**Background**

An integrator equips ships for inspection and repair under water, each ship for one operator's site. It needs a tethered underwater ROV with two manipulators, to turn valves, free snagged lines and carry small parts where divers cannot work. It brings its own winch, beacon and instruments.

**Goals**

- Works in sea water at 500 m.
- Each arm reaches at least 1.25 m from shoulder to tip and holds 10 kg anywhere in its reach, also in air for checks on deck.
- The jaws open at least 80 mm and close on a rope or handle with 500 N.
- Thrust of 750 N ahead and sideways, and 500 N up and down.
- The cameras turn 75° to each side and 50° up and down.
- If supply or link fails, the arms hold their position and their load.
- Without thrust it hangs upright and rises slowly.

**Constraints**

- Without the arms, at most 1,350 mm wide, 1,700 mm long and 1,400 mm high. At most 650 kg in air.
- The tether is 18 mm across, with 3 kV, one fibre and a strength member. The ship gives 7 kW. The vehicle is lifted by this tether, which may lead off 20° to any side.
- It carries the site's beacon, 100 mm across and 276 mm long, upright with a clear view upward, and a self-contained temperature logger of 45 x 20 x 30 mm, in the water near the cameras.
- Between dives, a thruster, the cameras or the tether can be changed with hand tools without stripping the vehicle.
- Twelve are built a year. It is a premium product: a lost dive costs more than a better part, but the price is still compared.
- The maker is a small builder of underwater machines. It can pay for one or two simple tools, not for dies. A few fitters build each vehicle, so its units must be testable on the bench.

**Design reasoning**

**What the brief asks in numbers**

- Pressure at 500 m: 1,025 x 9.81 x 500 = 5.0 MPa.
- The load in the jaws lies 1.36 m from the shoulder: 10 x 9.81 x 1.36 = 133 N m. With the arm's own weight I estimate 306 N m in air.
- Lift: 580 kg x 9.81 = 5.7 kN at rest. I allow twice that for a snatch.

**1. Lift above, weight below**

The float lies on a deck. Transformer, power pod, junction box and trim lead sit on or under a floor 637 mm lower, so the vehicle rights itself. Floats along the sides would bring the two centres closer and block the side thrust.

An air-filled plastic shell would be crushed at 5 MPa. The float is therefore a 6 mm HDPE shell filled with syntactic foam of 350 kg/m³, rated for 600 m. Each litre of foam lifts 1.025 - 0.35 = 0.675 kg.

**2. A frame that takes knocks**

Deck (9.53 mm) and floor (6.35 mm) are aluminium 6061, welded to rails and joined by two posts. The side frames are 32 mm HDPE, which neither corrodes nor needs paint. Each is held by 25 M10 bolts.

**3. Six thrusters**

Two thrusters ahead and one across would give 600 N ahead at 300 N each, which is too little. Four set at 45° give 4 x 300 x 0.707 = 848 N ahead. Sideways the front pair pushes 745 mm ahead of the float's middle and the rear pair 1,030 mm aft of it. Lest the vehicle turn, the rear pair may give only 72%: 424 x 1.72 = 730 N, and less since two of the four then run in reverse. Two upright ones give 600 N, but 257 mm aft of that middle: how far their 154 N m tips the vehicle must be worked out.

- The motor gives 1.1 N m through a 5 to 1 gear, so about 5 N m at 1,200 rpm: 5 x 126 = 630 W.
- An ideal ducted propeller of 228 mm needs about 400 W for 300 N, so 64% efficiency is enough. But 300 N asks a jet of 2.7 m/s, and the pitch of 140 mm gives 2.8 m/s at 1,200 rpm, which leaves almost no slip: the blades need a new pitch.
- The duct's bore is 232 mm, which leaves 2 mm round the blades where it is narrowest.

**4. Arms pushed by electric screws**

Hydraulic cylinders would be slim, but they need a pump, tank and valves on board. A strain-wave gear in each joint is the other choice. The 24 N m unit in the wrist roll is 84 mm across. Torque grows with the cube of size, so 306 N m asks about 84 x (306/24)^⅓ = 196 mm, more than twice the upper arm's 84 mm depth at its pivots.

One roller-screw actuator therefore serves swing, shoulder, elbow and wrist, eight in all. A 2.4 N m motor on a 1 mm lead gives 2π x 2.4 / 0.001 x 0.58 x 0.92 = 8 kN.

| Joint, worst place | Needs | Lever | Force |
|---|---|---|---|
| Shoulder, fully raised, forearm level | about 165 N m | 25.9 mm | 6.4 kN |
| Elbow, nearly straight and level | about 115 N m | 16.3 mm | 7.1 kN |
| Wrist, at +60° | about 42 N m | 13.4 mm | 3.1 kN |

The shoulder's 20°/s on its 61 mm lever, with the arm level, is 21 mm/s, or 1,280 rpm of the motor's 1,300. A spring-applied brake of 0.6 N m holds each screw; 7 kN asks 0.31 N m. The links turn on stainless pins in fibre-composite bushes that run in sea water.

**5. A wrist that turns without end**

The roll joint has a hollow reducer. A fixed stem through it carries the jaw's lead to a slip ring, so nothing winds up. A screw pulls both jaws shut through links. At 4 kN each link carries 2 kN on a 15.2 mm lever, and the handle's notch lies 52 mm from the pivot: 2,000 x 15.2 / 52 = 585 N. The screw locks itself.

**6. Oil at sea pressure where things move, one atmosphere in two pods**

A 15 mm rod with air behind it would be pushed in by 177 mm² x 5.0 MPa = 0.9 kN, and its seal would hold 50 bar. Arms, thrusters and camera head are therefore filled with oil at 0.7 bar above the sea, and so are the transformer and the tether's post. Four compensators feed them.

Two pods stay at one atmosphere; the one for power is nine tenths full of oil of its own, which takes the converters' heat to the wall. Between the caps their tubes have an 11.1 mm wall: 5.0 x 200 / (2 x 11.1) = 45 MPa of hoop stress, where 6061-T6 yields at 240 MPa or more. The pierced caps are still to be calculated.

**7. Power and leads**

At 3 kV the tether carries 2.3 A; at 300 V it would carry ten times that, with a hundred times the loss. A transformer on the floor makes 300 V DC for the thrusters, and converters make 48 V for the arms and 24 V for the rest.

- Thrusters 6 x 2.5 A x 300 V = 4.5 kW, arms 48 V x 30 A = 1.4 kW, the rest 24 V x 14 A = 0.3 kW: 6.3 kW before converter losses.
- Moulded cables lie on the deck and drop through it. Each arm has one 13 mm hose for power, bus and oil, with slack bows at its joints.

**8. Lifting by the tether**

The strength member is potted in a steel socket, held in a steel post by a collar. The collar's mouth bends the tether over a 180 mm radius, ten tether diameters, up to 25°. A bush passes side pull to the float.

Two beams on the deck spread the lift. The weakest place I see is the deck between beam ends and rails: 2.85 kN x 115 mm over a 350 mm strip is 62 MPa at rest, and more beside the front thrusters' openings. Doubled, that is 124 MPa, more than the 110 MPa or so at which welded 6061 yields. The beams must therefore run on to the rails and be welded to them; the rails must reach further forward, float and oil tubes must make room, and the lift must be worked out anew. The model below has neither this nor the changes named further on, and must not be released without them.

**9. Camera head**

Two worm gear motors of 10 N m pan and tilt two cameras and two lamps, and hold without power. Two more lamps sit on the side frames. A flooded hood on the pan box has room for the logger in foam packing. The beacon stands in a recess in the float's nose.

**Making, at twelve a year**

- Float and hatch shells: rotational moulding, the only two moulds. It asks 1° of draft and even walls. The foam is cast in shallow lifts, so that it does not overheat.
- Deck, floor, gaskets: cut flat from sheet.
- Side frames: routed, with 25 mm window corners.
- Rails, beams, posts, thruster angles: sawn from stock sections.
- Housings, shafts, ducts: turned. Links, wrists, pan box: milled.
- Propellers, beacon clamp, camera carriers, fairings: nylon powder printing, which needs no tool.
- Arm pieces whose pivot bores must line up have their dowel holes reamed together, and are kept as sets.

**Assembly and service**

1. Weld and coat the frame.
2. Build and leak-test thrusters, actuators, wrists, head and pods on the bench.
3. Fit transformer, power pod, junction box, compensators and weights.
4. Hang the head and level thrusters from below; stand the control pod and the upright ones on the deck.
5. Fit post and arms, plug in leads, fill all but the post with oil under vacuum.
6. Lower the float, connect the tether, fill the post, close the hatch, bolt on the side frames, trim in a tank.

Four bolts free the hatch over the control pod and upright thrusters. Head and level thrusters are unscrewed from below and leave through the open bay between deck and floor. The tether unplugs from above; the post loses some oil then, which must be made up.

**Check against the brief**

| Target | Verdict |
|---|---|
| Size | Met: 1,215 of 1,350 mm over bolt heads, 1,525 of 1,700 mm long, 1,267 of 1,400 mm over the collar |
| Mass | Met by estimate: 580 of 650 kg; to be weighed |
| 500 m | To be tested under pressure |
| Reach | Met: 0.65 + 0.38 + 0.38 = 1.41 m, for 1.25 m |
| 10 kg anywhere, in air | To be tested: by estimate the elbow asks 7.1 of 8 kN, a thin margin, which the roll's brake makes thinner; the sum must be redone with it |
| Jaws | Opening met: 97 mm at the tips, for 80 mm. Grip to be tested: 585 N at the notch, before friction in the pins |
| Thrust | Sideways missed by the sum: 730 of 750 N; the level thrusters must be set anew or made stronger. The rest to be tested once the blades have their new pitch: 848 N ahead and 600 N upright calculated, less where thrusters run in reverse |
| Camera angles | Met: ±90° for 75° and ±60° for 50° |
| Arms hold without power | Missed in part: four joints and jaws hold, but the roll has no brake, and an off-centre load may turn it. Its motor needs a spring-applied one: 24 N m over 100 to 1 asks 0.24 N m. The longer wrist adds to the elbow's load |
| Hangs upright, rises slowly | To be tested: about 4° nose down with the arms out, and estimated 3 kg light before the longer beams, the float's room for them and the roll brakes, for which some trim lead must come off |
| 7 kW | To be tested: 6.3 kW before the losses in converters, transformer and tether; if these pass 0.7 kW, the controller must cap the load |
| Tether and 20° lead | Size and angle met: 18 mm, 25°; the side pull, 3.9 kN at twice the load, is to be followed through bush and float by calculation, then proof-loaded |
| Lift | Missed by the sum: the deck is the weak spot and yields at twice the load; to be proof-loaded once changed |
| Beacon, logger | Met: the clamp's bore is 100 mm and the recess is open above; the logger's 45 x 20 x 30 mm go into 54 x 24 x 39 mm in the hood |
| Changes between dives | To be tried: the oil tubes of head and level thrusters and the pan box's lead have little slack, and the front thrusters must pass arms and side frames. Tubes and lead must get a bight, long enough to uncouple them below the deck |
| One or two simple tools | Missed by one: two moulds, and a jig to drill the float's shell. A pair of side frames, set up at the frame's width, must serve as this jig, and hatch and beacon clamp, set out from them, for their own inserts; the two lifting points can be measured out |
| Units testable on the bench | Missed in part: not the thruster boards' 300 V side |
| Price | Not costed; parts, hours and moulds must be added up before an offer |

Other weak spots stay open. With the arms out the vehicle hangs about 4° nose down, and there is no active trim: lead must move aft, on a longer floor, since it already lies close against the rear crossmember, unless the buyer, who has yet to be asked, finds this upright enough. Added instruments must replace lead. The arms' ranges rest on the controller; the links must get end stops. The thruster boards need 24 V and 300 V at once, so a bench with one supply cannot prove their 300 V side. The bench needs a second one, of 300 V, floating and limited in current.

design.py (build123d, millimetres) builds the pieces and their assembly, and ends with product, the parts list, where each made piece names the folder of its shop programs. Its other words: bodies: what moves as one, the first standing still; joins: how the copies of a body hold; joints: a tree, each at 0 in the pose drawn; loops: pins that close a linkage; couples: gears, screws, belts and cables; cables: drawn only; order: each copy with the way it comes from, and how far; show: about six seconds of the product at work; yearly: how many are made in a year; spec: the ratings, loads, sizes and flows of such a product; drives: what moves each axis; tools: tool points with their payload; balances: it walks, flies, swims or balances; tolerances: datums, sizes and fits that matter, by piece. Part 1 of 6:

FILE: design.py
import math
from collections import namedtuple
from functools import cache

from build123d import *

# x to port, y aft, z up. Link coordinates: x along the link, y to its back or top, z along its pins.

# ---------------------------------------------------------------- frame
FRAME_WIDTH, SIDE_T = 1200, 32
INSIDE = FRAME_WIDTH / 2 - SIDE_T
SIDE_OUTLINE = [(-462, 0, 30), (570, 0, 20), (600, 1012, 50), (-550, 1012, 30), (-730, 840, 30), (-690, 748, 10), (-640, 725, 40)]
SIDE_WINDOWS = [
    [(525, 944), (290, 944), (215, 832), (520, 832)],
    [(200, 944), (-220, 944), (-226, 832), (145, 832)],
    [(-305, 944), (-565, 944), (-572, 700), (-460, 160), (-380, 160)],
    [(505, 750), (200, 750), (265, 150), (495, 150)],
    [(117, 750), (-228, 750), (-310, 150), (180, 150)],
]
WINDOW_R = 25
FLOOR_Z, FLOOR_T, FLOOR_FRONT, FLOOR_REAR = 121, 6.35, -480, 540
BEAM, BEAM_WALL, BEAM_YS = 38.1, 4.76, (-461, -395, 100, 521)
BEAM_Z = FLOOR_Z - FLOOR_T - BEAM / 2
DECK_Z, DECK_T, DECK_FRONT, DECK_REAR = 758, 9.53, -695, 740
CEILING = DECK_Z - DECK_T
RAIL_W, RAIL_H, RAIL_FRONT, RAIL_REAR = 15.875, 63.5, -270, 490
WELD_LAND = 10
POST, POST_WALL, POST_X, POST_Y = 44.45, 3.18, 373, 100
DRAIN_D, VENT_D, VENT_Y = 12, 6.6, BEAM_YS[3] - 2  # posts and crossmembers flood and drain; the rear one is vented through the floor
LOW_BOLTS = [(455 - 134 * k, BEAM_Z) for k in range(7)]
MID_BOLTS = [(455 - 115 * k, DECK_Z + RAIL_H / 2) for k in range(7)]
FLOAT_BOLTS = [(455 - 139 * k, 985) for k in range(8)] + [(-611, 794 + 63 * k) for k in range(3)]

# ---------------------------------------------------------------- float
FLOAT_HALF, FLOAT_FRONT, FLOAT_REAR, FLOAT_TOP = 545, -770, 735, 1126  # 7 between float and rails on each side, for the moulding's 1%
FLOAT_CORNER, FLOAT_CROWN, FLOAT_FOOT, FLOAT_RIM, FLOAT_WALL, FLOAT_DRAFT = 85, 62, 25, 14, 6, 1
FLOAT_PARTING = DECK_Z + FLOAT_FOOT + 1
CURE_GAP = 1  # the resin does not bond to the shell and shrinks off it as it sets
RECESS_WALL = 7.5  # the most that the shell's wall runs to round the hatch's recess
RECESS_MOUTH, RECESS_FLOOR, RECESS_Y, RECESS_BLEND = 158, 108, -650, 22
GALLERY_HALF, GALLERY_FRONT, GALLERY_REAR, GALLERY_TOP = 472, -455, 668, 830  # low room for the leads on the deck
HOLD_NECK, HOLD_HALF, HOLD_FRONT, HOLD_STEP, HOLD_REAR, HOLD_TOP = 165, 430, -70, 60, 625, 995  # high room for pod and thrusters
HOLD_TAIL, HOLD_TAIL_Y = 330, 440  # it narrows aft, and leaves a ledge in each corner for the hatch
HATCH_HALF, HATCH_FRONT, HATCH_REAR, HATCH_CORNER, HATCH_GAP = 445, -85, 641, 50, 5
HATCH_BOLTS, LIFTING_POINTS = [(s * 390, y) for s in (1, -1) for y in (-20, 560)], [(s * 390, -600) for s in (1, -1)]
FOAM_DENSITY = 0.35
WELL_X, WELL_Y, WELL_D = 250, 240, 262
INSERT_D, INSERT_L = 20, 80
TETHER_Y, TETHER_D, TETHER_POST_D, TETHER_POST_BORE, TETHER_HOLE = -216, 18, 63.5, 44.45, 96  # the float lifts off over the collar
COLLAR_Z, COLLAR_D, COLLAR_H, COLLAR_FLOOR = 1140, 88, 127, 26
BELL_Z, BELL_R, BELL_ANGLE, GLAND_RINGS = 48, 180, 25, (32, 40)  # the tether bends over ten diameters, above the two seals on its jacket
SOCKET_D, SOCKET_L, SOCKET_FLANGE, SOCKET_CONE, TETHER_PLUG_L = 44, 110, 3, 90, 50
POST_NECK, POST_BUSH_Z, POST_PLUG_D, POST_PLUG_L = 60, 1050, 46, 36
LIFT_L, LIFT_W, LIFT_H, LIFT_GAP = 890, 19.05, 50.8, 104  # two beams spread the lift across the deck
CORES_Z, OVER_BEAMS = 810, 819  # the termination's connectors, and the leads that cross the beams
FOOT_BOLTS = [(x, y) for x in (-48, 48) for y in (-29, 29)]
EARTH_STUD = (-110, -115)
BEACON_Y, BEACON_D, BEACON_FOOT, BEACON_H, CLAMP_Z, CLAMP_BOLT = -716, 100, 794, 276, 902, 37

# ---------------------------------------------------------------- thrusters: z along the shaft, y up the leg
DUCT_D, DUCT_BORE, DUCT_L = 256, 232, 110
PROP_D, PROP_PITCH, PROP_BLADES, PROP_HUB, PROP_BACK, PROP_FRONT = 228, 140, 3, 48, -54, -23
SEAL_CAP_D, CAN_D, CAN_MOUTH, CAN_NOSE = 52, 60, 54, 185
HUB_MOTOR_Z, GEAR_D, GEAR_L, MOTOR_D, MOTOR_L, MOTOR_DOWEL = 30, 40, 45, 52, 100, 17
LEG_D, LEG_BORE, LEG_Z, LEG_SOCKET, STAY_Z, STAY_ANGLE = 28, 14, 34, 44, -15, 138
DRIVE_D, DRIVE_BORE, DRIVE_Y, DRIVE_MOUTH, DRIVE_FLOOR, DRIVE_NOSE = 100, 72, 188, -80, 8, 78
MOUNT_Y, MOUNT_BOLTS, MOUNT_PLUG, MOUNT_OIL = 241, (-42, 48), -4, -26
MOUNT_EARS = [(42, 88), (-42, 88), (0, -110)]  # a key reaches them from below, past duct and pod
THRUSTER_BOARD_D, THRUSTER_BOARD_HOLES, THRUSTER_SPACER, DRIVE_EARTH = 76, 33, 4, (-22, 0)
THRUSTER_INLET, THRUSTER_CONTROL, THRUSTER_OUTLET, THRUSTER_HALL = (-17, -6.5), (-27.5, 18), (0, -18.5), (20, -22)  # its plugs
FRONT_THRUSTER, REAR_THRUSTER, VECTOR_ANGLE = (432, -330), (388, 625), 45
UPRIGHT_Z, ANGLE_W, ANGLE_H, ANGLE_L = 862, 76.2, 177.8, 130

# ---------------------------------------------------------------- camera head and lamps
HEAD_Y, TILT_Z, HEAD_D, HEAD_BORE, HEAD_FOOT, HEAD_TOP = -400, 453, 104, 76, 345, 575
PAN_BOX_W, PAN_BOX_FRONT, PAN_BOX_REAR, PAN_BOX_FOOT, PAN_BOX_TOP, PAN_FLOOR = 92, -46, 112, 624, 726, 650
EYE_X, EYE_Z, EYE_FRONT, EYE_D, EYE_BODY, EYE_L = 110, 54, 102, 85, 64, 135
LAMP_X, LAMP_FRONT, LAMP_Z, LAMP_CLAMP_Y, LAMP_BOLT = 496, -660, 609, -578, 20
SLIT = 4

# ---------------------------------------------------------------- pods and boxes
POD_D, POD_BORE, POD_L, POD_FLANGE, POD_SPIGOT = 200, 180, 460, 16, 26
SADDLE_RISE, SADDLE_T, SADDLE_BOLT, SADDLE_SPAN = 110, 30, 128, 130
TRANSFORMER_W, TRANSFORMER_L, TRANSFORMER_H, TRANSFORMER_Y = 280, 500, 147, -50
POWER_POD_Y, CONTROL_POD_Y = 50, 220
TRAY_T, TRAY_W, TRAY_L, TRAY_DROP = 3.04, 154, 398, 40  # its edges come to rest on the tube's wall
VEHICLE_BOARD, VEHICLE_BOARD_HOLES, TRAY_BOARD_Y = (120, 90), (55, 40), 123
VEHICLE_INLET, PROBE_SOCKET, DEPTH_SOCKET, ARMS_SOCKET, SOCKET_Y = (-50, -3), (52, -24), (52, 26), (52, 1), 37
SWITCHED_SOCKETS, UNIT_SOCKETS = [(18 * k, SOCKET_Y) for k in range(-2, 3)], [(19 * k, -SOCKET_Y) for k in range(-2, 3)]
TRAY_UNITS, UNIT_BOLT = (56, 117, 212, 302, 367), 58
CONTROL_UNITS = [TRAY_UNITS[k] for k in (0, 2, 3, 4)]  # the vehicle board takes the second place
JUNCTION_X, JUNCTION_Y, JUNCTION_W, JUNCTION_H, JUNCTION_D, JUNCTION_WALL = -385, -150, 220, 160, 90, 14
COMPENSATOR_D, COMPENSATOR_L, COMPENSATOR_LOW, COMPENSATOR_HIGH, CRADLE_SPAN = 88, 290, (-42, 52), (42, 106), 80
COMPENSATOR_PAIRS = ((350, -150), (-385, 400))
WEIGHT, WEIGHT_SEAT = (205, 100, 55), 14  # two pairs, above and below the floor, balance the arms
WEIGHTS, ANODES = [(x, 450) for x in (-120, 120)], [(x, y) for x in (-470, 470) for y in (-290, 0)]

# ---------------------------------------------------------------- arms
ARM_X, ARM_Y = 440, -700
SHOULDER_OUT, SHOULDER_Z, UPPER_L, FORE_L, ROLL_RISE = 100, 192, 650, 380, 11
POSES = {"port": (7, 52.5, -135.5, 45), "starboard": (-3, 44, -119, 33.5)}  # swing, shoulder, elbow, wrist
TRAVEL = {"swing": (-60, 60), "shoulder": (-45, 75), "elbow": (-145, -5), "wrist": (-60, 60)}
BASE_W, BASE_REAR, BASE_WALL, BASE_FLOOR, BASE_NOSE, BASE_WALL_END, LID_T = 144, -327, 9, 16, 40, -74, 9.53
BASE_BOLT_Y, SWING_PIN_D = 48, 25
FOOT_GAP, EYE_GAP, PIN_D = 62.4, 20.4, 12
LINK_W, FORK_GAP, PLATE_T = 120.65, 124, 12.7
FORE_H, FORE_WALL, FORE_SHIFT, BARREL_R = 101.6, 6.35, -3, 46
FORE_SCREW_X, FORE_SCREW_ZS, FORE_SIDE_SCREW = 57, (-47, -31, -15, 15, 31, 47), (98, -30)
FORE_DOWEL = (66, 22)  # one in each side takes the wrist actuator's thrust
UPPER_OUTLINE = [(0, 0, 42), (215, -8, 40), (290, 8, 40), (493, -24, -60), (UPPER_L, 0, 42), (523, 98, 20), (182, 80, -40)]
UPPER_PANEL = [(402, 24, 8), (492, 56, 8), (580, 20, 8), (592, 52, 8), (520, 88, 8), (402, 58, 8)]
WEB_L, WEB_SCREW, WEBS = 152.4, 55, (((138, 31), 0), ((446, 88), 13))
PIVOT_D, WRIST_PIVOT_D = 25, 20
# The pins of the four actuators: the foot on one link, the eye on the next
SWING_FOOT, SWING_EYE = (-291, 0), (0, 55)
SHOULDER_FOOT, SHOULDER_EYE = (16, -59), (290, 0)
ELBOW_FOOT, ELBOW_EYE = (357, 25), (51, -19)
WRIST_FOOT, WRIST_EYE = (97, 12), (0, -32)
SWING_Z = FLOOR_Z + BASE_FLOOR + FOOT_GAP / 2
SPINE_PINS = math.dist(SHOULDER_EYE, ELBOW_FOOT)
SPINE_ANGLE = math.degrees(math.atan2(ELBOW_FOOT[1] - SHOULDER_EYE[1], ELBOW_FOOT[0] - SHOULDER_EYE[0]))
SPINE_SCREWS, SPINE_DOWELS = [(27, -17), (27, 17), (92, 0)], [(50, 18), (91, -18)]  # the dowels take the actuators' thrust

# Wrist and gripper: z along the roll axis, from the wrist pivot
WRIST_W, WRIST_H, WRIST_BACK, WRIST_SEAM, WRIST_FRONT = 104, 98, 36, 94, 129
WRIST_SCREWS = [(x, y) for x in (-42, 42) for y in (-39, 39)]
WRIST_BOARD_Z, ROLL_MOTOR_Z, OUTPUT_Z = 22, 45, 114
ROLL_BARREL_D, ROLL_BARREL_END, JAW_MOTOR_Z, PALM_END = 82, 200, 179, 234
JAW_T, JAW_TIP, JAW_PIVOT, JAW_PIN, PUSH_PIN, PUSH_STROKE = 24, 380, (22, 274), (6.5, 268), (5.3, 245), 8
LINK_T, LINK_PIN_D, LINK_EYE_R, JAW_PIVOT_D = 9.53, 5, 5.2, 8
CHEEK_T, CHEEK_SCREWS, CHEEK_ANODE = 6.35, [(x, 226) for x in (-14.5, 14.5)], (0, 250)

# Actuator: z from the foot pin along the rod
RAM_D, RAM_COLLAR, RAM_CORE, RAM_TUBE, RAM_END, RAM_SHUT, RAM_STROKE, ROD_D, EYE_L_SHANK = 56, 60, 48, (19, 186), 198, 238, 108, 15, 32
RAM_PORT_Z, RAM_FLAT, RAM_BOARD_Z, RAM_FLANGE_Z, RAM_BRAKE_Z, RAM_MOTOR_Z, RAM_BEARING_Z = 3, 20.5, 20, 30, 37, 97, 146
BRAKE_L, STACK_L, NUT_BEARING_L, ENCODER_FOOT, ENCODER_RISE, ENCODER_L = 15, 80, 24, 7, 9, 5
DRIVE_BOARD_D, DRIVE_BOARD_HOLES, DRIVE_SPACER, BOARD_T = 41, 16.5, 3, 1.6
SUPPLY_PITCH, SUPPLY_Y = 4.8, -10  # where the pigtail of the drive's socket is soldered in
SUPPLY_PADS, BUS_PADS = [(s * SUPPLY_PITCH / 2, SUPPLY_Y) for s in (-1, 1)], [(-5.9, -10.9), (-5.9, -8)]
SOCKET_R, SIGNAL_ANGLE, SOCKET_H, PHASE_PITCH = 16.8, 135, 4.7, 4  # the motor's two sockets stand at the rim, the signals' so far round from the phases'
JAW_SOCKET_R, JAW_SOCKET_ANGLE, ENCODER_PLUG = 15, 230, (0, -16)
SCREW_LEAD, STRAIN_WAVE_RATIO, JAW_SCREW_PITCH = 1, 100, 1.5

GASKET_T, GASKET_GAP = 1, 0.85
PRESS, BEARING_FIT, SLIP, GLUE = 0.04, 0.01, 0.06, 0.05  # on the diameter
PITCH = {2.5: 0.45, 3: 0.5, 4: 0.7, 5: 0.8, 6: 1, 8: 1.25, 10: 1.5, 12: 1.75}
FITTINGS = {8: (1, 12, 16), 12: (1.5, 19, 24), 16: (1.5, 24, 30)}  # connectors and hose fittings: pitch, across flats, spot face
STUD_L, PLUG_L, BIG_PLUG_L, NIPPLE_L, HOSE_FITTING_L = 10, 52, 62, 20, 26
UP, DOWN, PORT, STARBOARD, AFT, AHEAD = (0, 0, 1), (0, 0, -1), (1, 0, 0), (-1, 0, 0), (0, 1, 0), (0, -1, 0)
STANDING = (Align.CENTER, Align.CENTER, Align.MIN)
SIDES = (1, -1)


# ================================================================ sketches and holes
def outline(corners, plane=Plane.XY):
    """A polygon; a third number at a corner is its radius."""
    points = [Vector(*c[:2]) for c in corners]
    runs = []
    for k, corner in enumerate(corners):
        here, radius = points[k], corner[2] if len(corner) > 2 else 0
        back, on = (points[k - 1] - here).normalized(), (points[(k + 1) % len(points)] - here).normalized()
        half = math.radians(back.get_angle(on)) / 2
        leg = radius / math.tan(half)
        runs.append((here + back * leg, radius and here + (back + on).normalized() * (radius / math.sin(half) - radius), here + on * leg))
    return face_of(runs, plane)


def wrapped(circles, plane=Plane.XY):
    """Tangents and arcs, anticlockwise round circles (x, y, r); a negative r is a hollow."""
    def tangent(a, b):
        angle = math.atan2(b[1] - a[1], b[0] - a[0]) + math.asin((a[2] - b[2]) / math.dist(a[:2], b[:2]))
        return angle - math.pi / 2

    runs = []
    for k, (x, y, r) in enumerate(circles):
        start, end = tangent(circles[k - 1], circles[k]), tangent(circles[k], circles[(k + 1) % len(circles)])
        sweep = (end - start) % math.tau - (r < 0) * math.tau
        a, b, c = (Vector(x + r * math.cos(start + sweep * t), y + r * math.sin(start + sweep * t)) for t in (0, 0.5, 1))
        runs.append((a, r and b, c))
    return face_of(runs, plane)


def face_of(runs, plane):
    edges = []
    for (start, middle, end), following in zip(runs, runs[1:] + runs[:1]):
        if isinstance(middle, Vector):
            edges.append(Edge.make_three_point_arc(start, middle, end))
        if (following[0] - end).length > 1e-6:
            edges.append(Edge.make_line(end, following[0]))
    return plane * Face(Wire(edges))


def box_outline(x0, x1, y0, y1, radius=0, plane=Plane.XY):
    return outline([(x0, y0, radius), (x1, y0, radius), (x1, y1, radius), (x0, y1, radius)], plane)


def disc(x, y, d, plane=Plane.XY):
    return plane * Pos(x, y) * Face(Wire.make_circle(d / 2))


def blended(faces, radius):
    """The union of rounded outlines, with a radius where they meet."""
    own = [corner for face in faces for corner in face.vertices()]
    union = faces[0].fuse(*faces[1:]).face()
    return union.fillet_2d(radius, [corner for corner in union.vertices() if min(math.dist(corner, other) for other in own) > 1e-5])


def section(points):
    """Half of a turned piece's section, from (diameter, z) or (diameter, z, corner radius)."""
    return outline([(d / 2, *rest) for d, *rest in points], Plane.XZ)


def male(d, pitch, tip, shoulder):
    """An outside thread from its chamfered tip to the relief at its shoulder."""
    way = math.copysign(1, shoulder - tip)
    root, relief = d - 1.5 * pitch, shoulder - way * (2 if pitch <= 1 else 2.5)
    return [(root, tip), (d, tip + way * 0.75 * pitch), (d, relief), (root, relief), (root, shoulder)]


def female(d, pitch, mouth, end):
    """An inside thread from its mouth to the relief at its end."""
    relief = end - math.copysign(2 if pitch <= 1 else 2.5, end - mouth)
    return [(d, mouth), (d, relief), (d + 0.4, relief), (d + 0.4, end)]


def groove(d, z, way=1, cord=2):
    """An O-ring's groove in a spigot for the bore d: 20% squeeze."""
    half, root = way * {2: 1.325, 3: 1.8}[cord], d - 1.6 * cord
    return [(d - SLIP, z - half), (root, z - half), (root, z + half), (d - SLIP, z + half)]


def mouth(d, z, way=1):
    """The lead-in of an O-ring's bore, 20 degrees."""
    return [(d + 1.2, z), (d, z + way * 1.6)]


def around(radius, count, start=0):
    return [(radius * math.cos(a), radius * math.sin(a)) for a in (math.radians(start + 360 * k / count) for k in range(count))]


# kind: drill, ream, dowel (reamed, blind), seat (flat floor), sink (45 degrees), lead (30 degrees), tap, tap through; fine: the pitch of a fine thread
Bore = namedtuple("Bore", "at along d depth kind fine", defaults=[None])


def bores(points, along, d, depth, kind="drill", fine=None):
    return [Bore(Vector(p), Vector(along), d, depth, kind, fine) for p in points]


def port(at, along, d, wall, sunk=0):
    """A fitting's thread; in a round wall it lies in a spot face, sunk so far."""
    pitch, _, face = FITTINGS[d]
    return bores([at] * bool(sunk), along, face, sunk, "seat") + bores([Vector(at) + Vector(along) * sunk], along, d, wall - sunk, "tap through", pitch)


def level(points, z):
    return [(x, y, z) for x, y in points]


def pitch_of(hole):
    return hole.fine or PITCH[hole.d]


def drilled_depth(hole):
    return hole.depth + 2.5 * pitch_of(hole)


def cutters(holes):
    """What the holes take away."""
    out = []
    for hole in holes:
        plane = Plane(hole.at, z_dir=hole.along)
        if hole.kind in ("sink", "lead"):
            out.append(Solid.make_cone(hole.d / 2, hole.d / 2 - hole.depth * math.tan(math.radians(45 if hole.kind == "sink" else 30)), hole.depth, plane))
        else:
            out.append(Solid.make_cylinder(hole.d / 2, hole.depth, plane))
        if hole.kind == "tap":
            out.append(Solid.make_cylinder((hole.d - pitch_of(hole)) / 2, drilled_depth(hole), plane))
        if hole.kind == "dowel":
            out.append(Solid.make_cylinder(round(hole.d - 0.2, 1) / 2, hole.depth + 1, plane))
    return out


def pin_holes(at, along, half, gap):
    """For a shoulder screw 12 that crosses a gap; at: the gap's middle; half: from there to the outer face."""
    at, along = Vector(at), Vector(along)
    seat, length = pin_seat(gap), pin_length(gap)
    holes = bores([at - along * half], along, 19, half - seat, "seat") if half > seat else []
    holes += bores([at - along * seat], along, PIN_D, length, "seat")
    room = half + seat - length
    return holes + bores([at + along * (length - seat)], along, 10, *((14, "tap") if room > 20 else (room, "tap through")))


def pin_seat(gap):
    return gap / 2 + (LID_T if gap == FOOT_GAP else 8)


def pin_length(gap):
    return 80 if gap == FOOT_GAP else 35


def pivot_holes(at, half, d, axis=UP):
    """Spigot seats and threads for a pair of pivot pins, one in each side."""
    at, axis = Vector(at), Vector(axis)
    return [hole for s in SIDES for hole in bores([at + axis * (s * half)], axis * -s, d, 9, "seat") + bores([at + axis * (s * (half - 9))], axis * -s, 8, 14, "tap")]


def thread(is_male, d, pitch, start, end):
    ends = [list(p) if isinstance(p, tuple) else [0, 0, p] for p in (start, end)]
    return {"male": is_male, "d": d, "pitch": pitch, "from": ends[0], "to": ends[1]}


def threads_of(holes):
    return [thread(False, h.d, pitch_of(h), tuple(h.at), tuple(h.at + h.along * h.depth)) for h in holes if h.kind.startswith("tap")]


def facing(at, out, x_dir=None):
    """The place of a screw, fitting or ring whose z points out of the face that it sits on."""
    return Plane(at, x_dir=x_dir, z_dir=out).location


# ================================================================ places
def thruster_place(x, y, ahead):
    return facing((x, y, CEILING - DECK_T - MOUNT_Y), ahead, Vector(UP).cross(Vector(ahead)))


VECTOR = (math.sin(math.radians(VECTOR_ANGLE)), math.cos(math.radians(VECTOR_ANGLE)))
THRUSTERS = [
    *[thruster_place(s * FRONT_THRUSTER[0], FRONT_THRUSTER[1], (-s * VECTOR[0], -VECTOR[1], 0)) for s in SIDES],
    *[thruster_place(s * REAR_THRUSTER[0], REAR_THRUSTER[1], (s * VECTOR[0], -VECTOR[1], 0)) for s in SIDES],
    *[Pos(s * WELL_X, WELL_Y, UPRIGHT_Z) for s in SIDES],
]
ANGLES = [Pos(s * WELL_X, WELL_Y + MOUNT_Y, DECK_Z) for s in SIDES]
POWER_POD = facing((0, POWER_POD_Y, FLOOR_Z + TRANSFORMER_H + SADDLE_RISE), AHEAD, PORT)
CONTROL_POD = facing((0, CONTROL_POD_Y, DECK_Z + SADDLE_RISE), AHEAD, PORT)
PODS = [POWER_POD, CONTROL_POD]
JUNCTION = facing((JUNCTION_X, JUNCTION_Y, FLOOR_Z + JUNCTION_H / 2), AFT, STARBOARD)
CRADLES = [facing((x + s * CRADLE_SPAN, y, FLOOR_Z), PORT, AFT) for x, y in COMPENSATOR_PAIRS for s in SIDES]
HEAD = Pos(0, HEAD_Y, 0)

Arm = namedtuple("Arm", "base yoke upper fore hand roll")


def arm_places(side, swing, shoulder, elbow, wrist):
    base = Pos(side * ARM_X, ARM_Y, 0) * Rot(0, 0, -90)
    yoke = base * Rot(0, 0, swing)
    upper = yoke * Pos(SHOULDER_OUT, 0, SHOULDER_Z) * Rot(90, 0, 0) * Rot(0, 0, shoulder)
    fore = upper * Pos(UPPER_L, 0, 0) * Rot(0, 0, elbow)
    hand = fore * Pos(FORE_L, 0, 0) * Rot(0, 0, wrist)
    return Arm(base, yoke, upper, fore, hand, hand * Pos(0, ROLL_RISE, 0) * Rot(0, 90, 0))


def spot(place, *point):
    return (place * Pos(*point)).position


def way(place, *direction):
    return (spot(place, *direction) - place.position).normalized()


def ram_place(foot, eye, pin):
    """An actuator's place, and how far its rod stands out."""
    return facing(foot, eye - foot, pin), (eye - foot).length - RAM_SHUT


ARMS = [arm_places(side, *pose) for side, pose in zip(SIDES, POSES.values())]
SHOULDER_FOOT_AT = (SHOULDER_OUT + SHOULDER_FOOT[0], 0, SHOULDER_Z + SHOULDER_FOOT[1])
RAMS, STROKES = zip(*[ram for a in ARMS for ram in (
    ram_place(spot(a.base, *SWING_FOOT, SWING_Z), spot(a.yoke, *SWING_EYE, SWING_Z), UP),
    ram_place(spot(a.yoke, *SHOULDER_FOOT_AT), spot(a.upper, *SHOULDER_EYE, 0), way(a.upper, *UP)),
    ram_place(spot(a.upper, *ELBOW_FOOT, 0), spot(a.fore, *ELBOW_EYE, 0), way(a.upper, *UP)),
    ram_place(spot(a.fore, *WRIST_FOOT, 0), spot(a.hand, *WRIST_EYE, 0), way(a.upper, *UP)),
)])
RODS = [ram * Pos(0, 0, out) for ram, out in zip(RAMS, STROKES)]
SPINE = Pos(*SHOULDER_EYE) * Rot(0, 0, SPINE_ANGLE)
WEB_PLACES = [Pos(*at) * Rot(0, 0, angle) for at, angle in WEBS]


def plan(place, *point):
    return tuple(spot(place, *point))[:2]


# ================================================================ frame
SIDE_HOLES = (bores(level(LOW_BOLTS + MID_BOLTS + FLOAT_BOLTS, SIDE_T / 2), DOWN, 12, SIDE_T)
              + bores([(LAMP_CLAMP_Y, LAMP_Z + s * LAMP_BOLT, SIDE_T / 2) for s in SIDES], DOWN, 6.6, SIDE_T))


def make_side_frame():
    with BuildPart() as frame:
        extrude(outline(SIDE_OUTLINE), SIDE_T / 2, both=True)
        extrude([outline([(*p, WINDOW_R) for p in window]) for window in SIDE_WINDOWS], SIDE_T, both=True, mode=Mode.SUBTRACT)
        add(cutters(SIDE_HOLES), mode=Mode.SUBTRACT)
    return frame.part


FLOOR_RAIL_HOLES = bores([(BEAM / 2, y, 0) for y, _ in LOW_BOLTS], STARBOARD, 10, 22, "tap")
DECK_RAIL_HOLES = bores([(RAIL_W / 2, y, 0) for y, _ in MID_BOLTS], STARBOARD, 10, RAIL_W, "tap through")
BASE_BOLT_XS = [s * ARM_X + t * BASE_BOLT_Y for s in SIDES for t in SIDES]
BEAM_HOLES = bores([(x, 0, BEAM / 2) for x in BASE_BOLT_XS], DOWN, 11, BEAM)
CROSSMEMBER_HOLES = bores([(s * POST_X, 0, BEAM / 2) for s in SIDES], DOWN, DRAIN_D, BEAM)
BEAM_L = 2 * (INSIDE - BEAM)


def make_floor_rail():
    with BuildPart() as rail:
        with Locations((0, (FLOOR_FRONT + FLOOR_REAR) / 2, 0)):
            Box(BEAM, FLOOR_REAR - FLOOR_FRONT, BEAM)
        add(cutters(FLOOR_RAIL_HOLES), mode=Mode.SUBTRACT)
    return rail.part


def make_deck_rail():
    with BuildPart() as rail:
        with Locations((0, (RAIL_FRONT + RAIL_REAR) / 2, 0)):
            Box(RAIL_W, RAIL_REAR - RAIL_FRONT, RAIL_H)
        add(cutters(DECK_RAIL_HOLES), mode=Mode.SUBTRACT)
    return rail.part


def make_arm_beam():
    with BuildPart() as beam:
        Box(BEAM_L, BEAM, BEAM)
        add(cutters(BEAM_HOLES), mode=Mode.SUBTRACT)
    return beam.part


def make_crossmember():
    """A tube; its holes flood and drain it, and the posts that stand over them."""
    with BuildPart() as beam:
        Box(BEAM_L, BEAM, BEAM)
        Box(BEAM_L, BEAM - 2 * BEAM_WALL, BEAM - 2 * BEAM_WALL, mode=Mode.SUBTRACT)
        add(cutters(CROSSMEMBER_HOLES), mode=Mode.SUBTRACT)
    return beam.part


def make_lifting_beam():
    with BuildPart() as beam:
        Box(LIFT_L, LIFT_W, LIFT_H)
    return beam.part


def make_post():
    with BuildPart() as post:
        Box(POST, POST, CEILING - FLOOR_Z, align=STANDING)
        Box(POST - 2 * POST_WALL, POST - 2 * POST_WALL, CEILING - FLOOR_Z, align=STANDING, mode=Mode.SUBTRACT)
    return post.part


TRANSFORMER_BOLTS = [(x, y) for x in (-110, 110) for y in (-215, 215)]
JUNCTION_BOLTS = [(x, JUNCTION_D / 2) for x in (-70, 70)]
CRADLE_BOLTS = (16, 72)
WEIGHT_BOLT = 85
FLOOR_HOLES = (
    bores([(x, y, FLOOR_T) for x in BASE_BOLT_XS for y in BEAM_YS[:2]], DOWN, 11, FLOOR_T)
    + bores([(s * ARM_X, ARM_Y - SWING_FOOT[0], FLOOR_T) for s in SIDES], DOWN, 14, FLOOR_T)
    + bores([(x, TRANSFORMER_Y + y, FLOOR_T) for x, y in TRANSFORMER_BOLTS], DOWN, 11, FLOOR_T)
    + bores([(JUNCTION_X + x, JUNCTION_Y + y, FLOOR_T) for x, y in JUNCTION_BOLTS], DOWN, 6.6, FLOOR_T)
    + bores([(*plan(c, x, 0, 0), FLOOR_T) for c in CRADLES for x in CRADLE_BOLTS], DOWN, 6.6, FLOOR_T)
    + bores([(s * POST_X, POST_Y, FLOOR_T) for s in SIDES], DOWN, DRAIN_D, FLOOR_T)
    + bores([(s * POST_X, VENT_Y, FLOOR_T) for s in SIDES], DOWN, VENT_D, FLOOR_T)
    + bores([(x + s * WEIGHT_BOLT, y, FLOOR_T) for x, y in WEIGHTS for s in SIDES] + level(ANODES, FLOOR_T), DOWN, 9, FLOOR_T))
DECK_DROPS = [(s * POST_X, POST_Y + 46) for s in SIDES] + [(80, HEAD_Y + 88)] + [(s * 445, -410) for s in SIDES]
DROP_W, DROP_L, HEAD_DROP, LAMP_DROP = 32, 64, 44, 30  # each passes its largest plug beside all its other leads
PAN_BOLTS, HEAD_BOLTS = [(s * 36, y) for s in SIDES for y in (-36, 102)], [(0, -60), (57, 54), (-57, 54)]
PAN_PLUG_Y, PAN_OIL_Y = 66, 44
ANGLE_BOLTS = [(x, 48) for x in (-20, 20)]
HEAD_ROOM = 12  # for the head of an M6 screw
DECK_HOLES = (
    bores([(*plan(t, 0, 0, MOUNT_BOLTS[1]), DECK_T) for t in THRUSTERS[:4]] + [(x, HEAD_Y + y, DECK_T) for x, y in PAN_BOLTS], DOWN, HEAD_ROOM, DECK_T)
    + bores([(*plan(t, x, 0, z), DECK_T) for t in THRUSTERS[:4] for x, z in MOUNT_EARS] + [(x, HEAD_Y + y, DECK_T) for x, y in HEAD_BOLTS], DOWN, 8, DECK_T, "tap through")
    + bores([(*EARTH_STUD, DECK_T)], DOWN, 5, DECK_T, "tap through")
    + bores([(s * POST_X, POST_Y, DECK_T) for s in SIDES], DOWN, DRAIN_D, DECK_T)
    + bores([(x, TETHER_Y + y, DECK_T) for x, y in FOOT_BOLTS], DOWN, 11, DECK_T)
    + bores([(s * SADDLE_BOLT, CONTROL_POD_Y + t * SADDLE_SPAN, DECK_T) for s in SIDES for t in SIDES], DOWN, 8, DECK_T, "tap through")
    + bores([(*plan(a, x, y, 0), DECK_T) for a in ANGLES for x, y in ANGLE_BOLTS], DOWN, 8, DECK_T, "tap through"))


def make_floor_plate():
    half = INSIDE - BEAM / 2
    with BuildPart() as plate:
        extrude(box_outline(-half, half, FLOOR_FRONT + WELD_LAND, FLOOR_REAR - WELD_LAND, 10), FLOOR_T)
        with Locations([(s * (WELL_X + 20), WELL_Y + 15) for s in SIDES]):  # for the upright thrusters' wash
            Hole(110)
        add(cutters(FLOOR_HOLES), mode=Mode.SUBTRACT)
    return plate.part


def fitting_slot(plug, oil, plane=Plane.XY):
    """Room for a connector and the oil nipple beside it."""
    return wrapped([(*plug, 13), (*oil, 9)], plane)


def make_deck():
    half = INSIDE - RAIL_W / 2  # the rails overhang it, for their weld
    with BuildPart() as deck:
        extrude(box_outline(-half, half, DECK_FRONT, DECK_REAR, 12), DECK_T)
        with Locations([(s * WELL_X, WELL_Y) for s in SIDES]):
            Hole(DUCT_BORE / 2)
        drops = [wrapped([(x, y, DROP_W / 2), (x + math.copysign(DROP_L - DROP_W, x), y, DROP_W / 2)]) for x, y in DECK_DROPS[:2]]
        drops += [disc(*at, d) for at, d in zip(DECK_DROPS[2:], (HEAD_DROP, LAMP_DROP, LAMP_DROP))]
        slots = [fitting_slot(plan(t, 0, 0, MOUNT_PLUG), plan(t, 0, 0, MOUNT_BOLTS[0])) for t in THRUSTERS[:4]]  # on past the nipple, for the nearer screw's head
        slots += [fitting_slot((0, HEAD_Y + PAN_PLUG_Y), (0, HEAD_Y + PAN_OIL_Y))]
        extrude(drops + slots, DECK_T, mode=Mode.SUBTRACT)
        add(cutters(DECK_HOLES), mode=Mode.SUBTRACT)
    return deck.part


# ================================================================ float and tether
def drafted(sketch, height, draft):
    return Solid.extrude_taper(sketch, Vector(0, 0, height), draft)


def shaft(x, y, d, start):
    """A way up through float or hatch, d across at its top."""
    height = FLOAT_TOP + 30 - start
    return Solid.make_cone(d / 2 + height / 45, d / 2, height, Plane((x, y, start)))


def hatch_block(grown, foot, top):
    """It widens upward, as its recess does."""
    lean, plane = grown + (top - HOLD_TOP) * math.tan(math.radians(FLOAT_DRAFT)), Plane((0, 0, top), x_dir=STARBOARD, z_dir=DOWN)
    return drafted(box_outline(-HATCH_HALF - lean, HATCH_HALF + lean, HATCH_FRONT - lean, HATCH_REAR + lean, HATCH_CORNER + lean, plane), foot - top, FLOAT_DRAFT)


def hatch_recess(inset):
    recess = hatch_block(HATCH_GAP + inset, HOLD_TOP - inset, FLOAT_TOP + 30)
    return recess.fillet(12 + inset, recess.edges().group_by(Axis.Z)[0])


@cache
def float_room(inset=0):
    """The hollow underneath, with the hatch's recess and the tether's sleeve, grown by inset."""
    def room(corners, top):
        return drafted(outline(corners + [(-x, y, r) for x, y, r in corners[::-1]], Plane.XY.offset(DECK_Z - 10)), top + inset - DECK_Z + 10, 2)

    neck, half, tail, corner, nose = HOLD_NECK + inset, HOLD_HALF + inset, HOLD_TAIL + inset, 45 + inset, 45 - inset
    gallery = room([(GALLERY_HALF + inset, GALLERY_FRONT - inset, corner), (GALLERY_HALF + inset, GALLERY_REAR + inset, corner)], GALLERY_TOP)
    gallery = gallery.fillet(20 + inset, gallery.edges().group_by(Axis.Z)[-1])
    hold = room([(neck, HOLD_FRONT - inset, corner), (neck, HOLD_STEP - inset, nose), (half, HOLD_STEP - inset, corner),
                 (half, HOLD_TAIL_Y + inset, corner), (tail, HOLD_TAIL_Y + inset, nose), (tail, HOLD_REAR + inset, corner)], HOLD_TOP + 10)
    return gallery.fuse(hold, hatch_recess(inset), shaft(0, TETHER_Y, TETHER_HOLE + 2 * inset, GALLERY_TOP - 20))


@cache
def float_block(inset=0):
    """The float's outside, less inset all round."""
    def plan_at(z):
        lean = inset + (z - FLOAT_PARTING) * math.tan(math.radians(FLOAT_DRAFT))
        return box_outline(lean - FLOAT_HALF, FLOAT_HALF - lean, FLOAT_FRONT + lean, FLOAT_REAR - lean, FLOAT_CORNER - lean, Plane.XY.offset(z))

    foot = DECK_Z + inset
    block = drafted(plan_at(foot), FLOAT_TOP - inset - foot, FLOAT_DRAFT)
    block = block.fillet(FLOAT_CROWN - inset, block.edges().group_by(Axis.Z)[-1])
    block = block.fillet(FLOAT_FOOT - inset, block.edges().group_by(Axis.Z)[0])
    mouth, floor, back = RECESS_MOUTH + inset, RECESS_FLOOR + inset * 0.7, RECESS_Y + inset
    notch = outline([(-mouth, FLOAT_FRONT - 30), (mouth, FLOAT_FRONT - 30), (floor, back, 45 + inset), (-floor, back, 45 + inset)], Plane.XY.offset(DECK_Z - 10))
    cut = block.cut(drafted(notch, 400, -FLOAT_DRAFT))
    cut = cut.solids()[0]
    return cut.fillet(RECESS_BLEND - inset, new_edges(block, combined=cut).filter_by(lambda e: block.distance_to(e.position_at(0.5)) < 1e-3 and block.shell().distance_to(e.position_at(0.5)) < 1e-3))


def recess_y(z):
    return RECESS_Y + (z - DECK_Z + 10) * math.tan(math.radians(FLOAT_DRAFT))


BEACON_PLATE_Y = recess_y(CLAMP_Z - 50) - 0.5
# The six upright inserts also take the eye bolts by which the float is hoisted
INSERTS = ([facing((s * INSIDE, y, z), (s, 0, 0)) for s in SIDES for y, z in FLOAT_BOLTS] + [Pos(*at) for at in level(HATCH_BOLTS, HOLD_TOP) + level(LIFTING_POINTS, FLOAT_TOP)]
           + [facing((0, BEACON_PLATE_Y, CLAMP_Z + s * CLAMP_BOLT), AHEAD) for s in SIDES])
INSERT_HOLES = [Bore(at.position, way(at, *DOWN), INSERT_D, INSERT_L + 0.1, "drill") for at in INSERTS]
# The shell's holes are drilled in a jig that stands for the frame, whatever the shell has shrunk, and the jig holds the inserts in them while the core is made.
# The shell lies upside down in a water bath, is packed with hollow spheres Ø10, and a slow resin is run between them in lifts of 60, a day apart
POURING_HOLES = bores([(s * x, y, DECK_Z) for s in SIDES for x, y in ((300, -600), (502, 0), (502, 560))], UP, 25, FLOAT_WALL + 1)


@cache
def float_solid(inset=0):
    solid, room = float_block(inset).cut(float_room(inset)).solids()[0], float_room(inset)
    rims = [edge for face in solid.faces().filter_by(Plane.XY) for wire in face.inner_wires() for edge in wire.edges() if room.distance_to(edge @ 0.5) < 1e-3]
    return solid.fillet(FLOAT_RIM - inset, rims)


def make_float_shell():
    with BuildPart() as shell:
        add(float_solid())
        add(float_solid(FLOAT_WALL), mode=Mode.SUBTRACT)
        add(cutters(INSERT_HOLES + POURING_HOLES), mode=Mode.SUBTRACT)
    return shell.part


@cache
def make_float_core():
    with BuildPart() as core:
        add(float_solid(FLOAT_WALL + CURE_GAP))
        add(hatch_recess(RECESS_WALL + CURE_GAP), mode=Mode.SUBTRACT)
        add(cutters(INSERT_HOLES), mode=Mode.SUBTRACT)
    return core.part


HATCH_T, HATCH_SLEEVE_D, HATCH_SLEEVE_WALL = FLOAT_TOP - HOLD_TOP, 15.875, 1.6
HATCH_HOLES = bores(level(HATCH_BOLTS, FLOAT_TOP), DOWN, 16, HATCH_T)
HATCH_POURING_HOLES = bores([(0, y, HOLD_TOP) for y in (0, 540)], UP, 25, FLOAT_WALL + 1)


@cache
def hatch_solid(inset=0):
    """It closes the hold, and has the upright thrusters' wells."""
    solid = hatch_block(-inset, HOLD_TOP + inset, FLOAT_TOP - inset).cut(*[shaft(s * WELL_X, WELL_Y, WELL_D + 2 * inset, HOLD_TOP - 20) for s in SIDES]).solids()[0]
    return solid.fillet(FLOAT_RIM - inset, [edge for face in solid.faces().filter_by(Plane.XY) for edge in face.edges()])


def make_hatch_shell():
    with BuildPart() as shell:
        add(hatch_solid())
        add(hatch_solid(FLOAT_WALL), mode=Mode.SUBTRACT)
        add(cutters(HATCH_HOLES + HATCH_POURING_HOLES), mode=Mode.SUBTRACT)
    return shell.part


@cache
def make_hatch_core():
    with BuildPart() as core:
        add(hatch_solid(FLOAT_WALL + CURE_GAP))
        add(cutters(HATCH_HOLES), mode=Mode.SUBTRACT)
    return core.part


def make_hatch_sleeve():  # potted in the foam
    """It takes the bolt's clamp."""
    return make_ring(HATCH_SLEEVE_D - 2 * HATCH_SLEEVE_WALL, HATCH_SLEEVE_D, HATCH_T)


FLOAT_INSERT_HOLES = bores([(0, 0, 0)], DOWN, 10, 22, "tap")


def make_float_insert():  # potted in the foam
    with BuildPart() as insert:
        d = INSERT_D - 0.1  # room for the resin
        keys = [p for z in (-48, -58, -68) for p in ((d, z), (16, z), (16, z - 4), (d, z - 4))]
        revolve(section([(0, 0), (d - 1, 0), (d, -0.5), *keys, (d, 1 - INSERT_L), (d - 2, -INSERT_L), (0, -INSERT_L)]))
        add(cutters(FLOAT_INSERT_HOLES), mode=Mode.SUBTRACT)
    return insert.part


def make_tether_foot():
    with BuildPart() as foot:
        extrude(box_outline(-65, 65, -45, 45, 16), PLATE_T)
        Hole(TETHER_POST_D / 2 + 0.15)
        with Locations(FOOT_BOLTS):
            Hole(5.5)
    return foot.part


POST_SEAT, POST_RING = COLLAR_Z - DECK_Z, 5
POST_SPIGOT = COLLAR_FLOOR - SOCKET_FLANGE
TETHER_POST_L = POST_SEAT + POST_SPIGOT
TETHER_POST_THREAD, COLLAR_THREAD = thread(True, 58, 1.5, TETHER_POST_L, POST_SEAT + 11.5), thread(False, 58, 1.5, 10, COLLAR_FLOOR - 2.5)
POST_PORTS = [port((x * TETHER_POST_D / 2, y * TETHER_POST_D / 2, z - DECK_Z), (-x, -y, 0), d, 12, sunk)
              for x, y, z, d, sunk in ((-1, 0, CORES_Z, 16, 4), (1, 0, CORES_Z, 12, 2.5), (0, 1, OVER_BEAMS, 8, 1.5))]  # power, fibre, oil


def make_tether_post():
    """It carries the lift, and its bore is the oil-filled chamber where the tether's cores meet their connectors."""
    top, shoulder = TETHER_POST_L, POST_BUSH_Z - DECK_Z
    with BuildPart() as post:
        inside = [*mouth(POST_PLUG_D, 0), (POST_PLUG_D, POST_PLUG_L), (TETHER_POST_BORE, POST_PLUG_L), (TETHER_POST_BORE, top)]
        neck = [*male(58, 1.5, top, POST_SEAT + 9), (POST_NECK - SLIP, POST_SEAT + 9), *groove(POST_NECK, POST_SEAT + POST_RING, -1), (POST_NECK - SLIP, shoulder)]
        revolve(section([*inside, *neck, (TETHER_POST_D, shoulder), (TETHER_POST_D, 0)]))
        add(cutters(sum(POST_PORTS, [])), mode=Mode.SUBTRACT)
    return post.part


POST_PLUG_HOLES = bores([(0, 0, 0)], UP, 8, 14, "tap")  # for a puller


def make_post_plug():
    """The deck keeps it in."""
    d = POST_PLUG_D - SLIP
    with BuildPart() as plug:
        revolve(section([(0, 0), (d, 0), *groove(POST_PLUG_D, POST_PLUG_L - 6), (d, POST_PLUG_L - 0.5), (d - 1, POST_PLUG_L), (0, POST_PLUG_L)]))
        add(cutters(POST_PLUG_HOLES), mode=Mode.SUBTRACT)
    return plug.part


POST_BUSH_L = COLLAR_Z - POST_BUSH_Z - 0.3


def make_post_bush():
    """It lies in the float's sleeve, and hands the tether's side pull to the float."""
    with BuildPart() as bush:
        revolve(section([(POST_NECK + 0.1, 0), (TETHER_HOLE + 3.6, 0, 1), (TETHER_HOLE + 1, 60), (TETHER_HOLE - 10, POST_BUSH_L, 2), (POST_NECK + 0.1, POST_BUSH_L)]))
    return bush.part


COLLAR_NECK, COLLAR_RING = (36, 75, 50.8), (75, 95, 58)  # from, to, diameter


GLAND_BORE, GLAND_GROOVE, GLAND_GROOVE_W = TETHER_D + 0.4, TETHER_D + 4.8, 3.8

def make_tether_collar():
    """It holds the socket down and seals on the jacket; its bell mouth is the tether's bend relief."""
    (start, ring, neck_d), (_, head, ring_d) = COLLAR_NECK, COLLAR_RING
    lean = math.radians(BELL_ANGLE)
    knee = BELL_Z + BELL_R * math.tan(lean / 2)
    with BuildPart() as collar:
        outside = [(68, 0), (68, start), (neck_d, start), (neck_d, ring), (ring_d, ring), (ring_d, head), (COLLAR_D, head, 3), (COLLAR_D, head + 14, 6), (70, COLLAR_H, 4)]
        seals = [(d, z + s * GLAND_GROOVE_W / 2) for z in GLAND_RINGS[::-1] for d, s in ((GLAND_BORE, 1), (GLAND_GROOVE, 1), (GLAND_GROOVE, -1), (GLAND_BORE, -1))]
        bell = [(GLAND_BORE + 2 * (COLLAR_H - knee) * math.tan(lean), COLLAR_H, 4), (GLAND_BORE, knee, BELL_R)]
        revolve(section([*outside, *bell, *seals, (GLAND_BORE, COLLAR_FLOOR), *female(58, 1.5, 10, COLLAR_FLOOR)[::-1], (POST_NECK, 10), *mouth(POST_NECK, 0)[::-1]]))
    return collar.part


SOCKET_THREAD, CONE_TOP, CONE_ENDS = thread(False, 38, 1.5, -SOCKET_L, 10 - SOCKET_L), -5, (27, 36)
CONE_FOOT = CONE_TOP - SOCKET_CONE


def make_tether_socket():
    """The strength member is potted in its cone, five tether diameters long. With the collar off it lifts out of the post, and the tether is unplugged from above."""
    with BuildPart() as socket:
        outside = [(54, 0), (54, -SOCKET_FLANGE), (SOCKET_D, -SOCKET_FLANGE), (SOCKET_D, 1 - SOCKET_L), (SOCKET_D - 2, -SOCKET_L)]
        cone = [(CONE_ENDS[1], 12.5 - SOCKET_L), (CONE_ENDS[1], CONE_FOOT), (CONE_ENDS[0], CONE_TOP), (TETHER_D + 1, CONE_TOP), (TETHER_D + 1, 0)]
        revolve(section([*outside, *female(38, 1.5, -SOCKET_L, 12.5 - SOCKET_L), *cone]))
    return socket.part


def make_tether_potting():  # the strands that are spread in it are not drawn
    with BuildPart() as potting:
        revolve(section([(TETHER_D, CONE_FOOT), (CONE_ENDS[1], CONE_FOOT), (CONE_ENDS[0], CONE_TOP), (TETHER_D, CONE_TOP)]))
    return potting.part


def make_tether_plug():
    """Both halves, mated; its stud points to -z."""
    with BuildPart() as plug:
        revolve(section([(0, -9), (36.5, -9), (38, -8), (38, 0), (42, 0), (42, 5), (32, 5), (32, TETHER_PLUG_L - 12), (38, TETHER_PLUG_L - 12), (38, TETHER_PLUG_L, 1), (0, TETHER_PLUG_L)]))
    return plug.part


BEACON_CLAMP_HOLES, BEACON_NUT = bores([(-63, -14, 0)], AFT, 6.6, 28), facing((-63, 10, 0), AFT, UP)


def make_beacon_clamp():
    back = BEACON_PLATE_Y - BEACON_Y
    with BuildPart() as clamp:
        Cylinder(BEACON_D / 2 + 6, 44)
        extrude(box_outline(-71, -50, -14, 14, 3), 12, both=True)
        extrude(box_outline(-30, 30, 40, back), 22, both=True)
        extrude(box_outline(-62, 62, -50, 50, 6, Plane.XZ.offset(-back)), 8)
        Cylinder(BEACON_D / 2, 120, mode=Mode.SUBTRACT)
        extrude(box_outline(-80, -40, -SLIT / 2, SLIT / 2), 30, both=True, mode=Mode.SUBTRACT)
        extrude(outline(around(10.4 / math.sqrt(3), 6), Plane(BEACON_NUT)), 5, mode=Mode.SUBTRACT)  # for the nut
        add(cutters(BEACON_CLAMP_HOLES + bores([(0, back, s * CLAMP_BOLT) for s in SIDES], AHEAD, 11, 8)), mode=Mode.SUBTRACT)
    return clamp.part


def make_beacon():
    with BuildPart() as beacon:
        top = [(BEACON_D, 218), (BEACON_D - 4, 220), (BEACON_D - 4, 222), (BEACON_D, 224), (BEACON_D, BEACON_H, 44), (0, BEACON_H)]
        revolve(section([(0, 0), (40, 0, 10), (BEACON_D, 32, 12), *top]))
    return beacon.part


# ================================================================ thruster
STAYS = [Vector(s * math.sin(math.radians(STAY_ANGLE)), math.cos(math.radians(STAY_ANGLE)), 0) for s in SIDES]
STAY_D, STAY_FOOT, STAY_L, PROP_PIN_Z = 6.35, SEAL_CAP_D / 2 - 10, 105, PROP_FRONT - 3
STAY_BUSH_D, STAY_BUSH_L, STAY_SOCKET, STAY_SOCKET_D, SEAL_TRACK_D = 14, 11, 4.5, 6.4, 11
STAY_TAPS = [hole for out in STAYS for hole in bores([out * (DUCT_D / 2) + Vector(0, 0, STAY_Z)], -out, STAY_BUSH_D, 14, "tap through", 1.5)]
DUCT_HOLES = bores([(0, DUCT_D / 2, LEG_Z)], AHEAD, LEG_D + 0.5, 20) + STAY_TAPS


def make_duct():
    half = DUCT_L / 2
    with BuildPart() as duct:
        revolve(section([(DUCT_D, -half, 3), (DUCT_D, half, 3), (DUCT_BORE + 10, half, 3), (DUCT_BORE, 0, 200), (DUCT_BORE, -38, 60), (DUCT_BORE + 8, -half, 3)]))
        add(cutters(DUCT_HOLES), mode=Mode.SUBTRACT)
    return duct.part


STAY_THREAD, STAY_TAP = thread(True, 5, 0.8, 0, 7), bores([(0, 0, STAY_L)], DOWN, 4, 8, "tap")


def make_stay():
    """Its cone is drawn tight into the seal cap's countersink, and takes the bending off its thread."""
    with BuildPart() as stay:
        revolve(section([(0, 0), *male(5, 0.8, 0, 9), (5, 9), (STAY_D, 6.5 + STAY_D / 2), (STAY_D, STAY_L), (0, STAY_L)]))
        add(cutters(STAY_TAP), mode=Mode.SUBTRACT)
    return stay.part


STAY_BUSH_THREAD, STAY_BUSH_TOP = thread(True, STAY_BUSH_D, 1.5, STAY_BUSH_L - STAY_SOCKET, -STAY_SOCKET), STAY_BUSH_L - STAY_SOCKET
STAY_BUSH_HOLES = [hole for d, depth, kind in ((4.5, STAY_BUSH_TOP, "drill"), (9.4, 2.45, "sink")) for hole in bores([(0, 0, STAY_BUSH_TOP)], DOWN, d, depth, kind)]
STAY_BUSH_SLOT = 1.5


def make_stay_bush():
    """The duct's seat: it is screwed into the duct until its floor, z = 0, meets the stay. The screw then clamps steel to steel, and does not draw the duct in."""
    d, top, foot = STAY_BUSH_D, STAY_BUSH_TOP, -STAY_SOCKET
    with BuildPart() as bush:
        revolve(section([(0, 0), (STAY_SOCKET_D, 0), (STAY_SOCKET_D, foot), (d - 2, foot), (d, foot + 1), (d, top - 1), (d - 2, top), (0, top)]))
        add(cutters(STAY_BUSH_HOLES), mode=Mode.SUBTRACT)
        extrude(box_outline(-d, d, -1, 1, 0, Plane.XY.offset(top)), -STAY_BUSH_SLOT, mode=Mode.SUBTRACT)
    return bush.part


def blade_section(radius, sweep, thick):
    """A lens that lies on the helix, across the blade at that radius."""
    slope = math.atan2(PROP_PITCH, math.tau * radius)
    half = radius * math.tan(math.radians(sweep / 2)) / math.cos(slope)
    plane = Plane((radius * math.cos(math.radians(sweep / 2)), 0, (PROP_BACK + PROP_FRONT) / 2), x_dir=(0, math.cos(slope), math.sin(slope)), z_dir=PORT)
    return plane * Wire([Edge.make_ellipse(half * math.cos(math.radians(sweep / 2)), thick / 2)])


def make_propeller():
    with BuildPart() as blade:
        add(Solid.make_loft([blade_section(*row) for row in ((20, 70, 9), (50, 64, 7), (85, 62, 5.5), (135, 62, 4))]))
        with Locations((0, 0, PROP_BACK)):
            Cylinder(PROP_D / 2, PROP_FRONT - PROP_BACK, align=STANDING, mode=Mode.INTERSECT)
    with BuildPart() as propeller:
        revolve(section([(0, PROP_FRONT), (PROP_HUB, PROP_FRONT), (PROP_HUB, PROP_BACK - 6, 10), (12, PROP_BACK - 6), (12, PROP_BACK), (0, PROP_BACK)]))
        with PolarLocations(0, PROP_BLADES, 0):
            add(blade.part)
        add(cutters(bores([(0, 0, PROP_FRONT)], DOWN, SEAL_TRACK_D + 0.3, 27, "seat") + bores([(0, 0, PROP_FRONT)], DOWN, 5.5, 40)), mode=Mode.SUBTRACT)
        with Locations((0, 0, PROP_FRONT)):
            Box(25, 4.3, 11, mode=Mode.SUBTRACT)  # for the drive pin 4 x 24
    return propeller.part
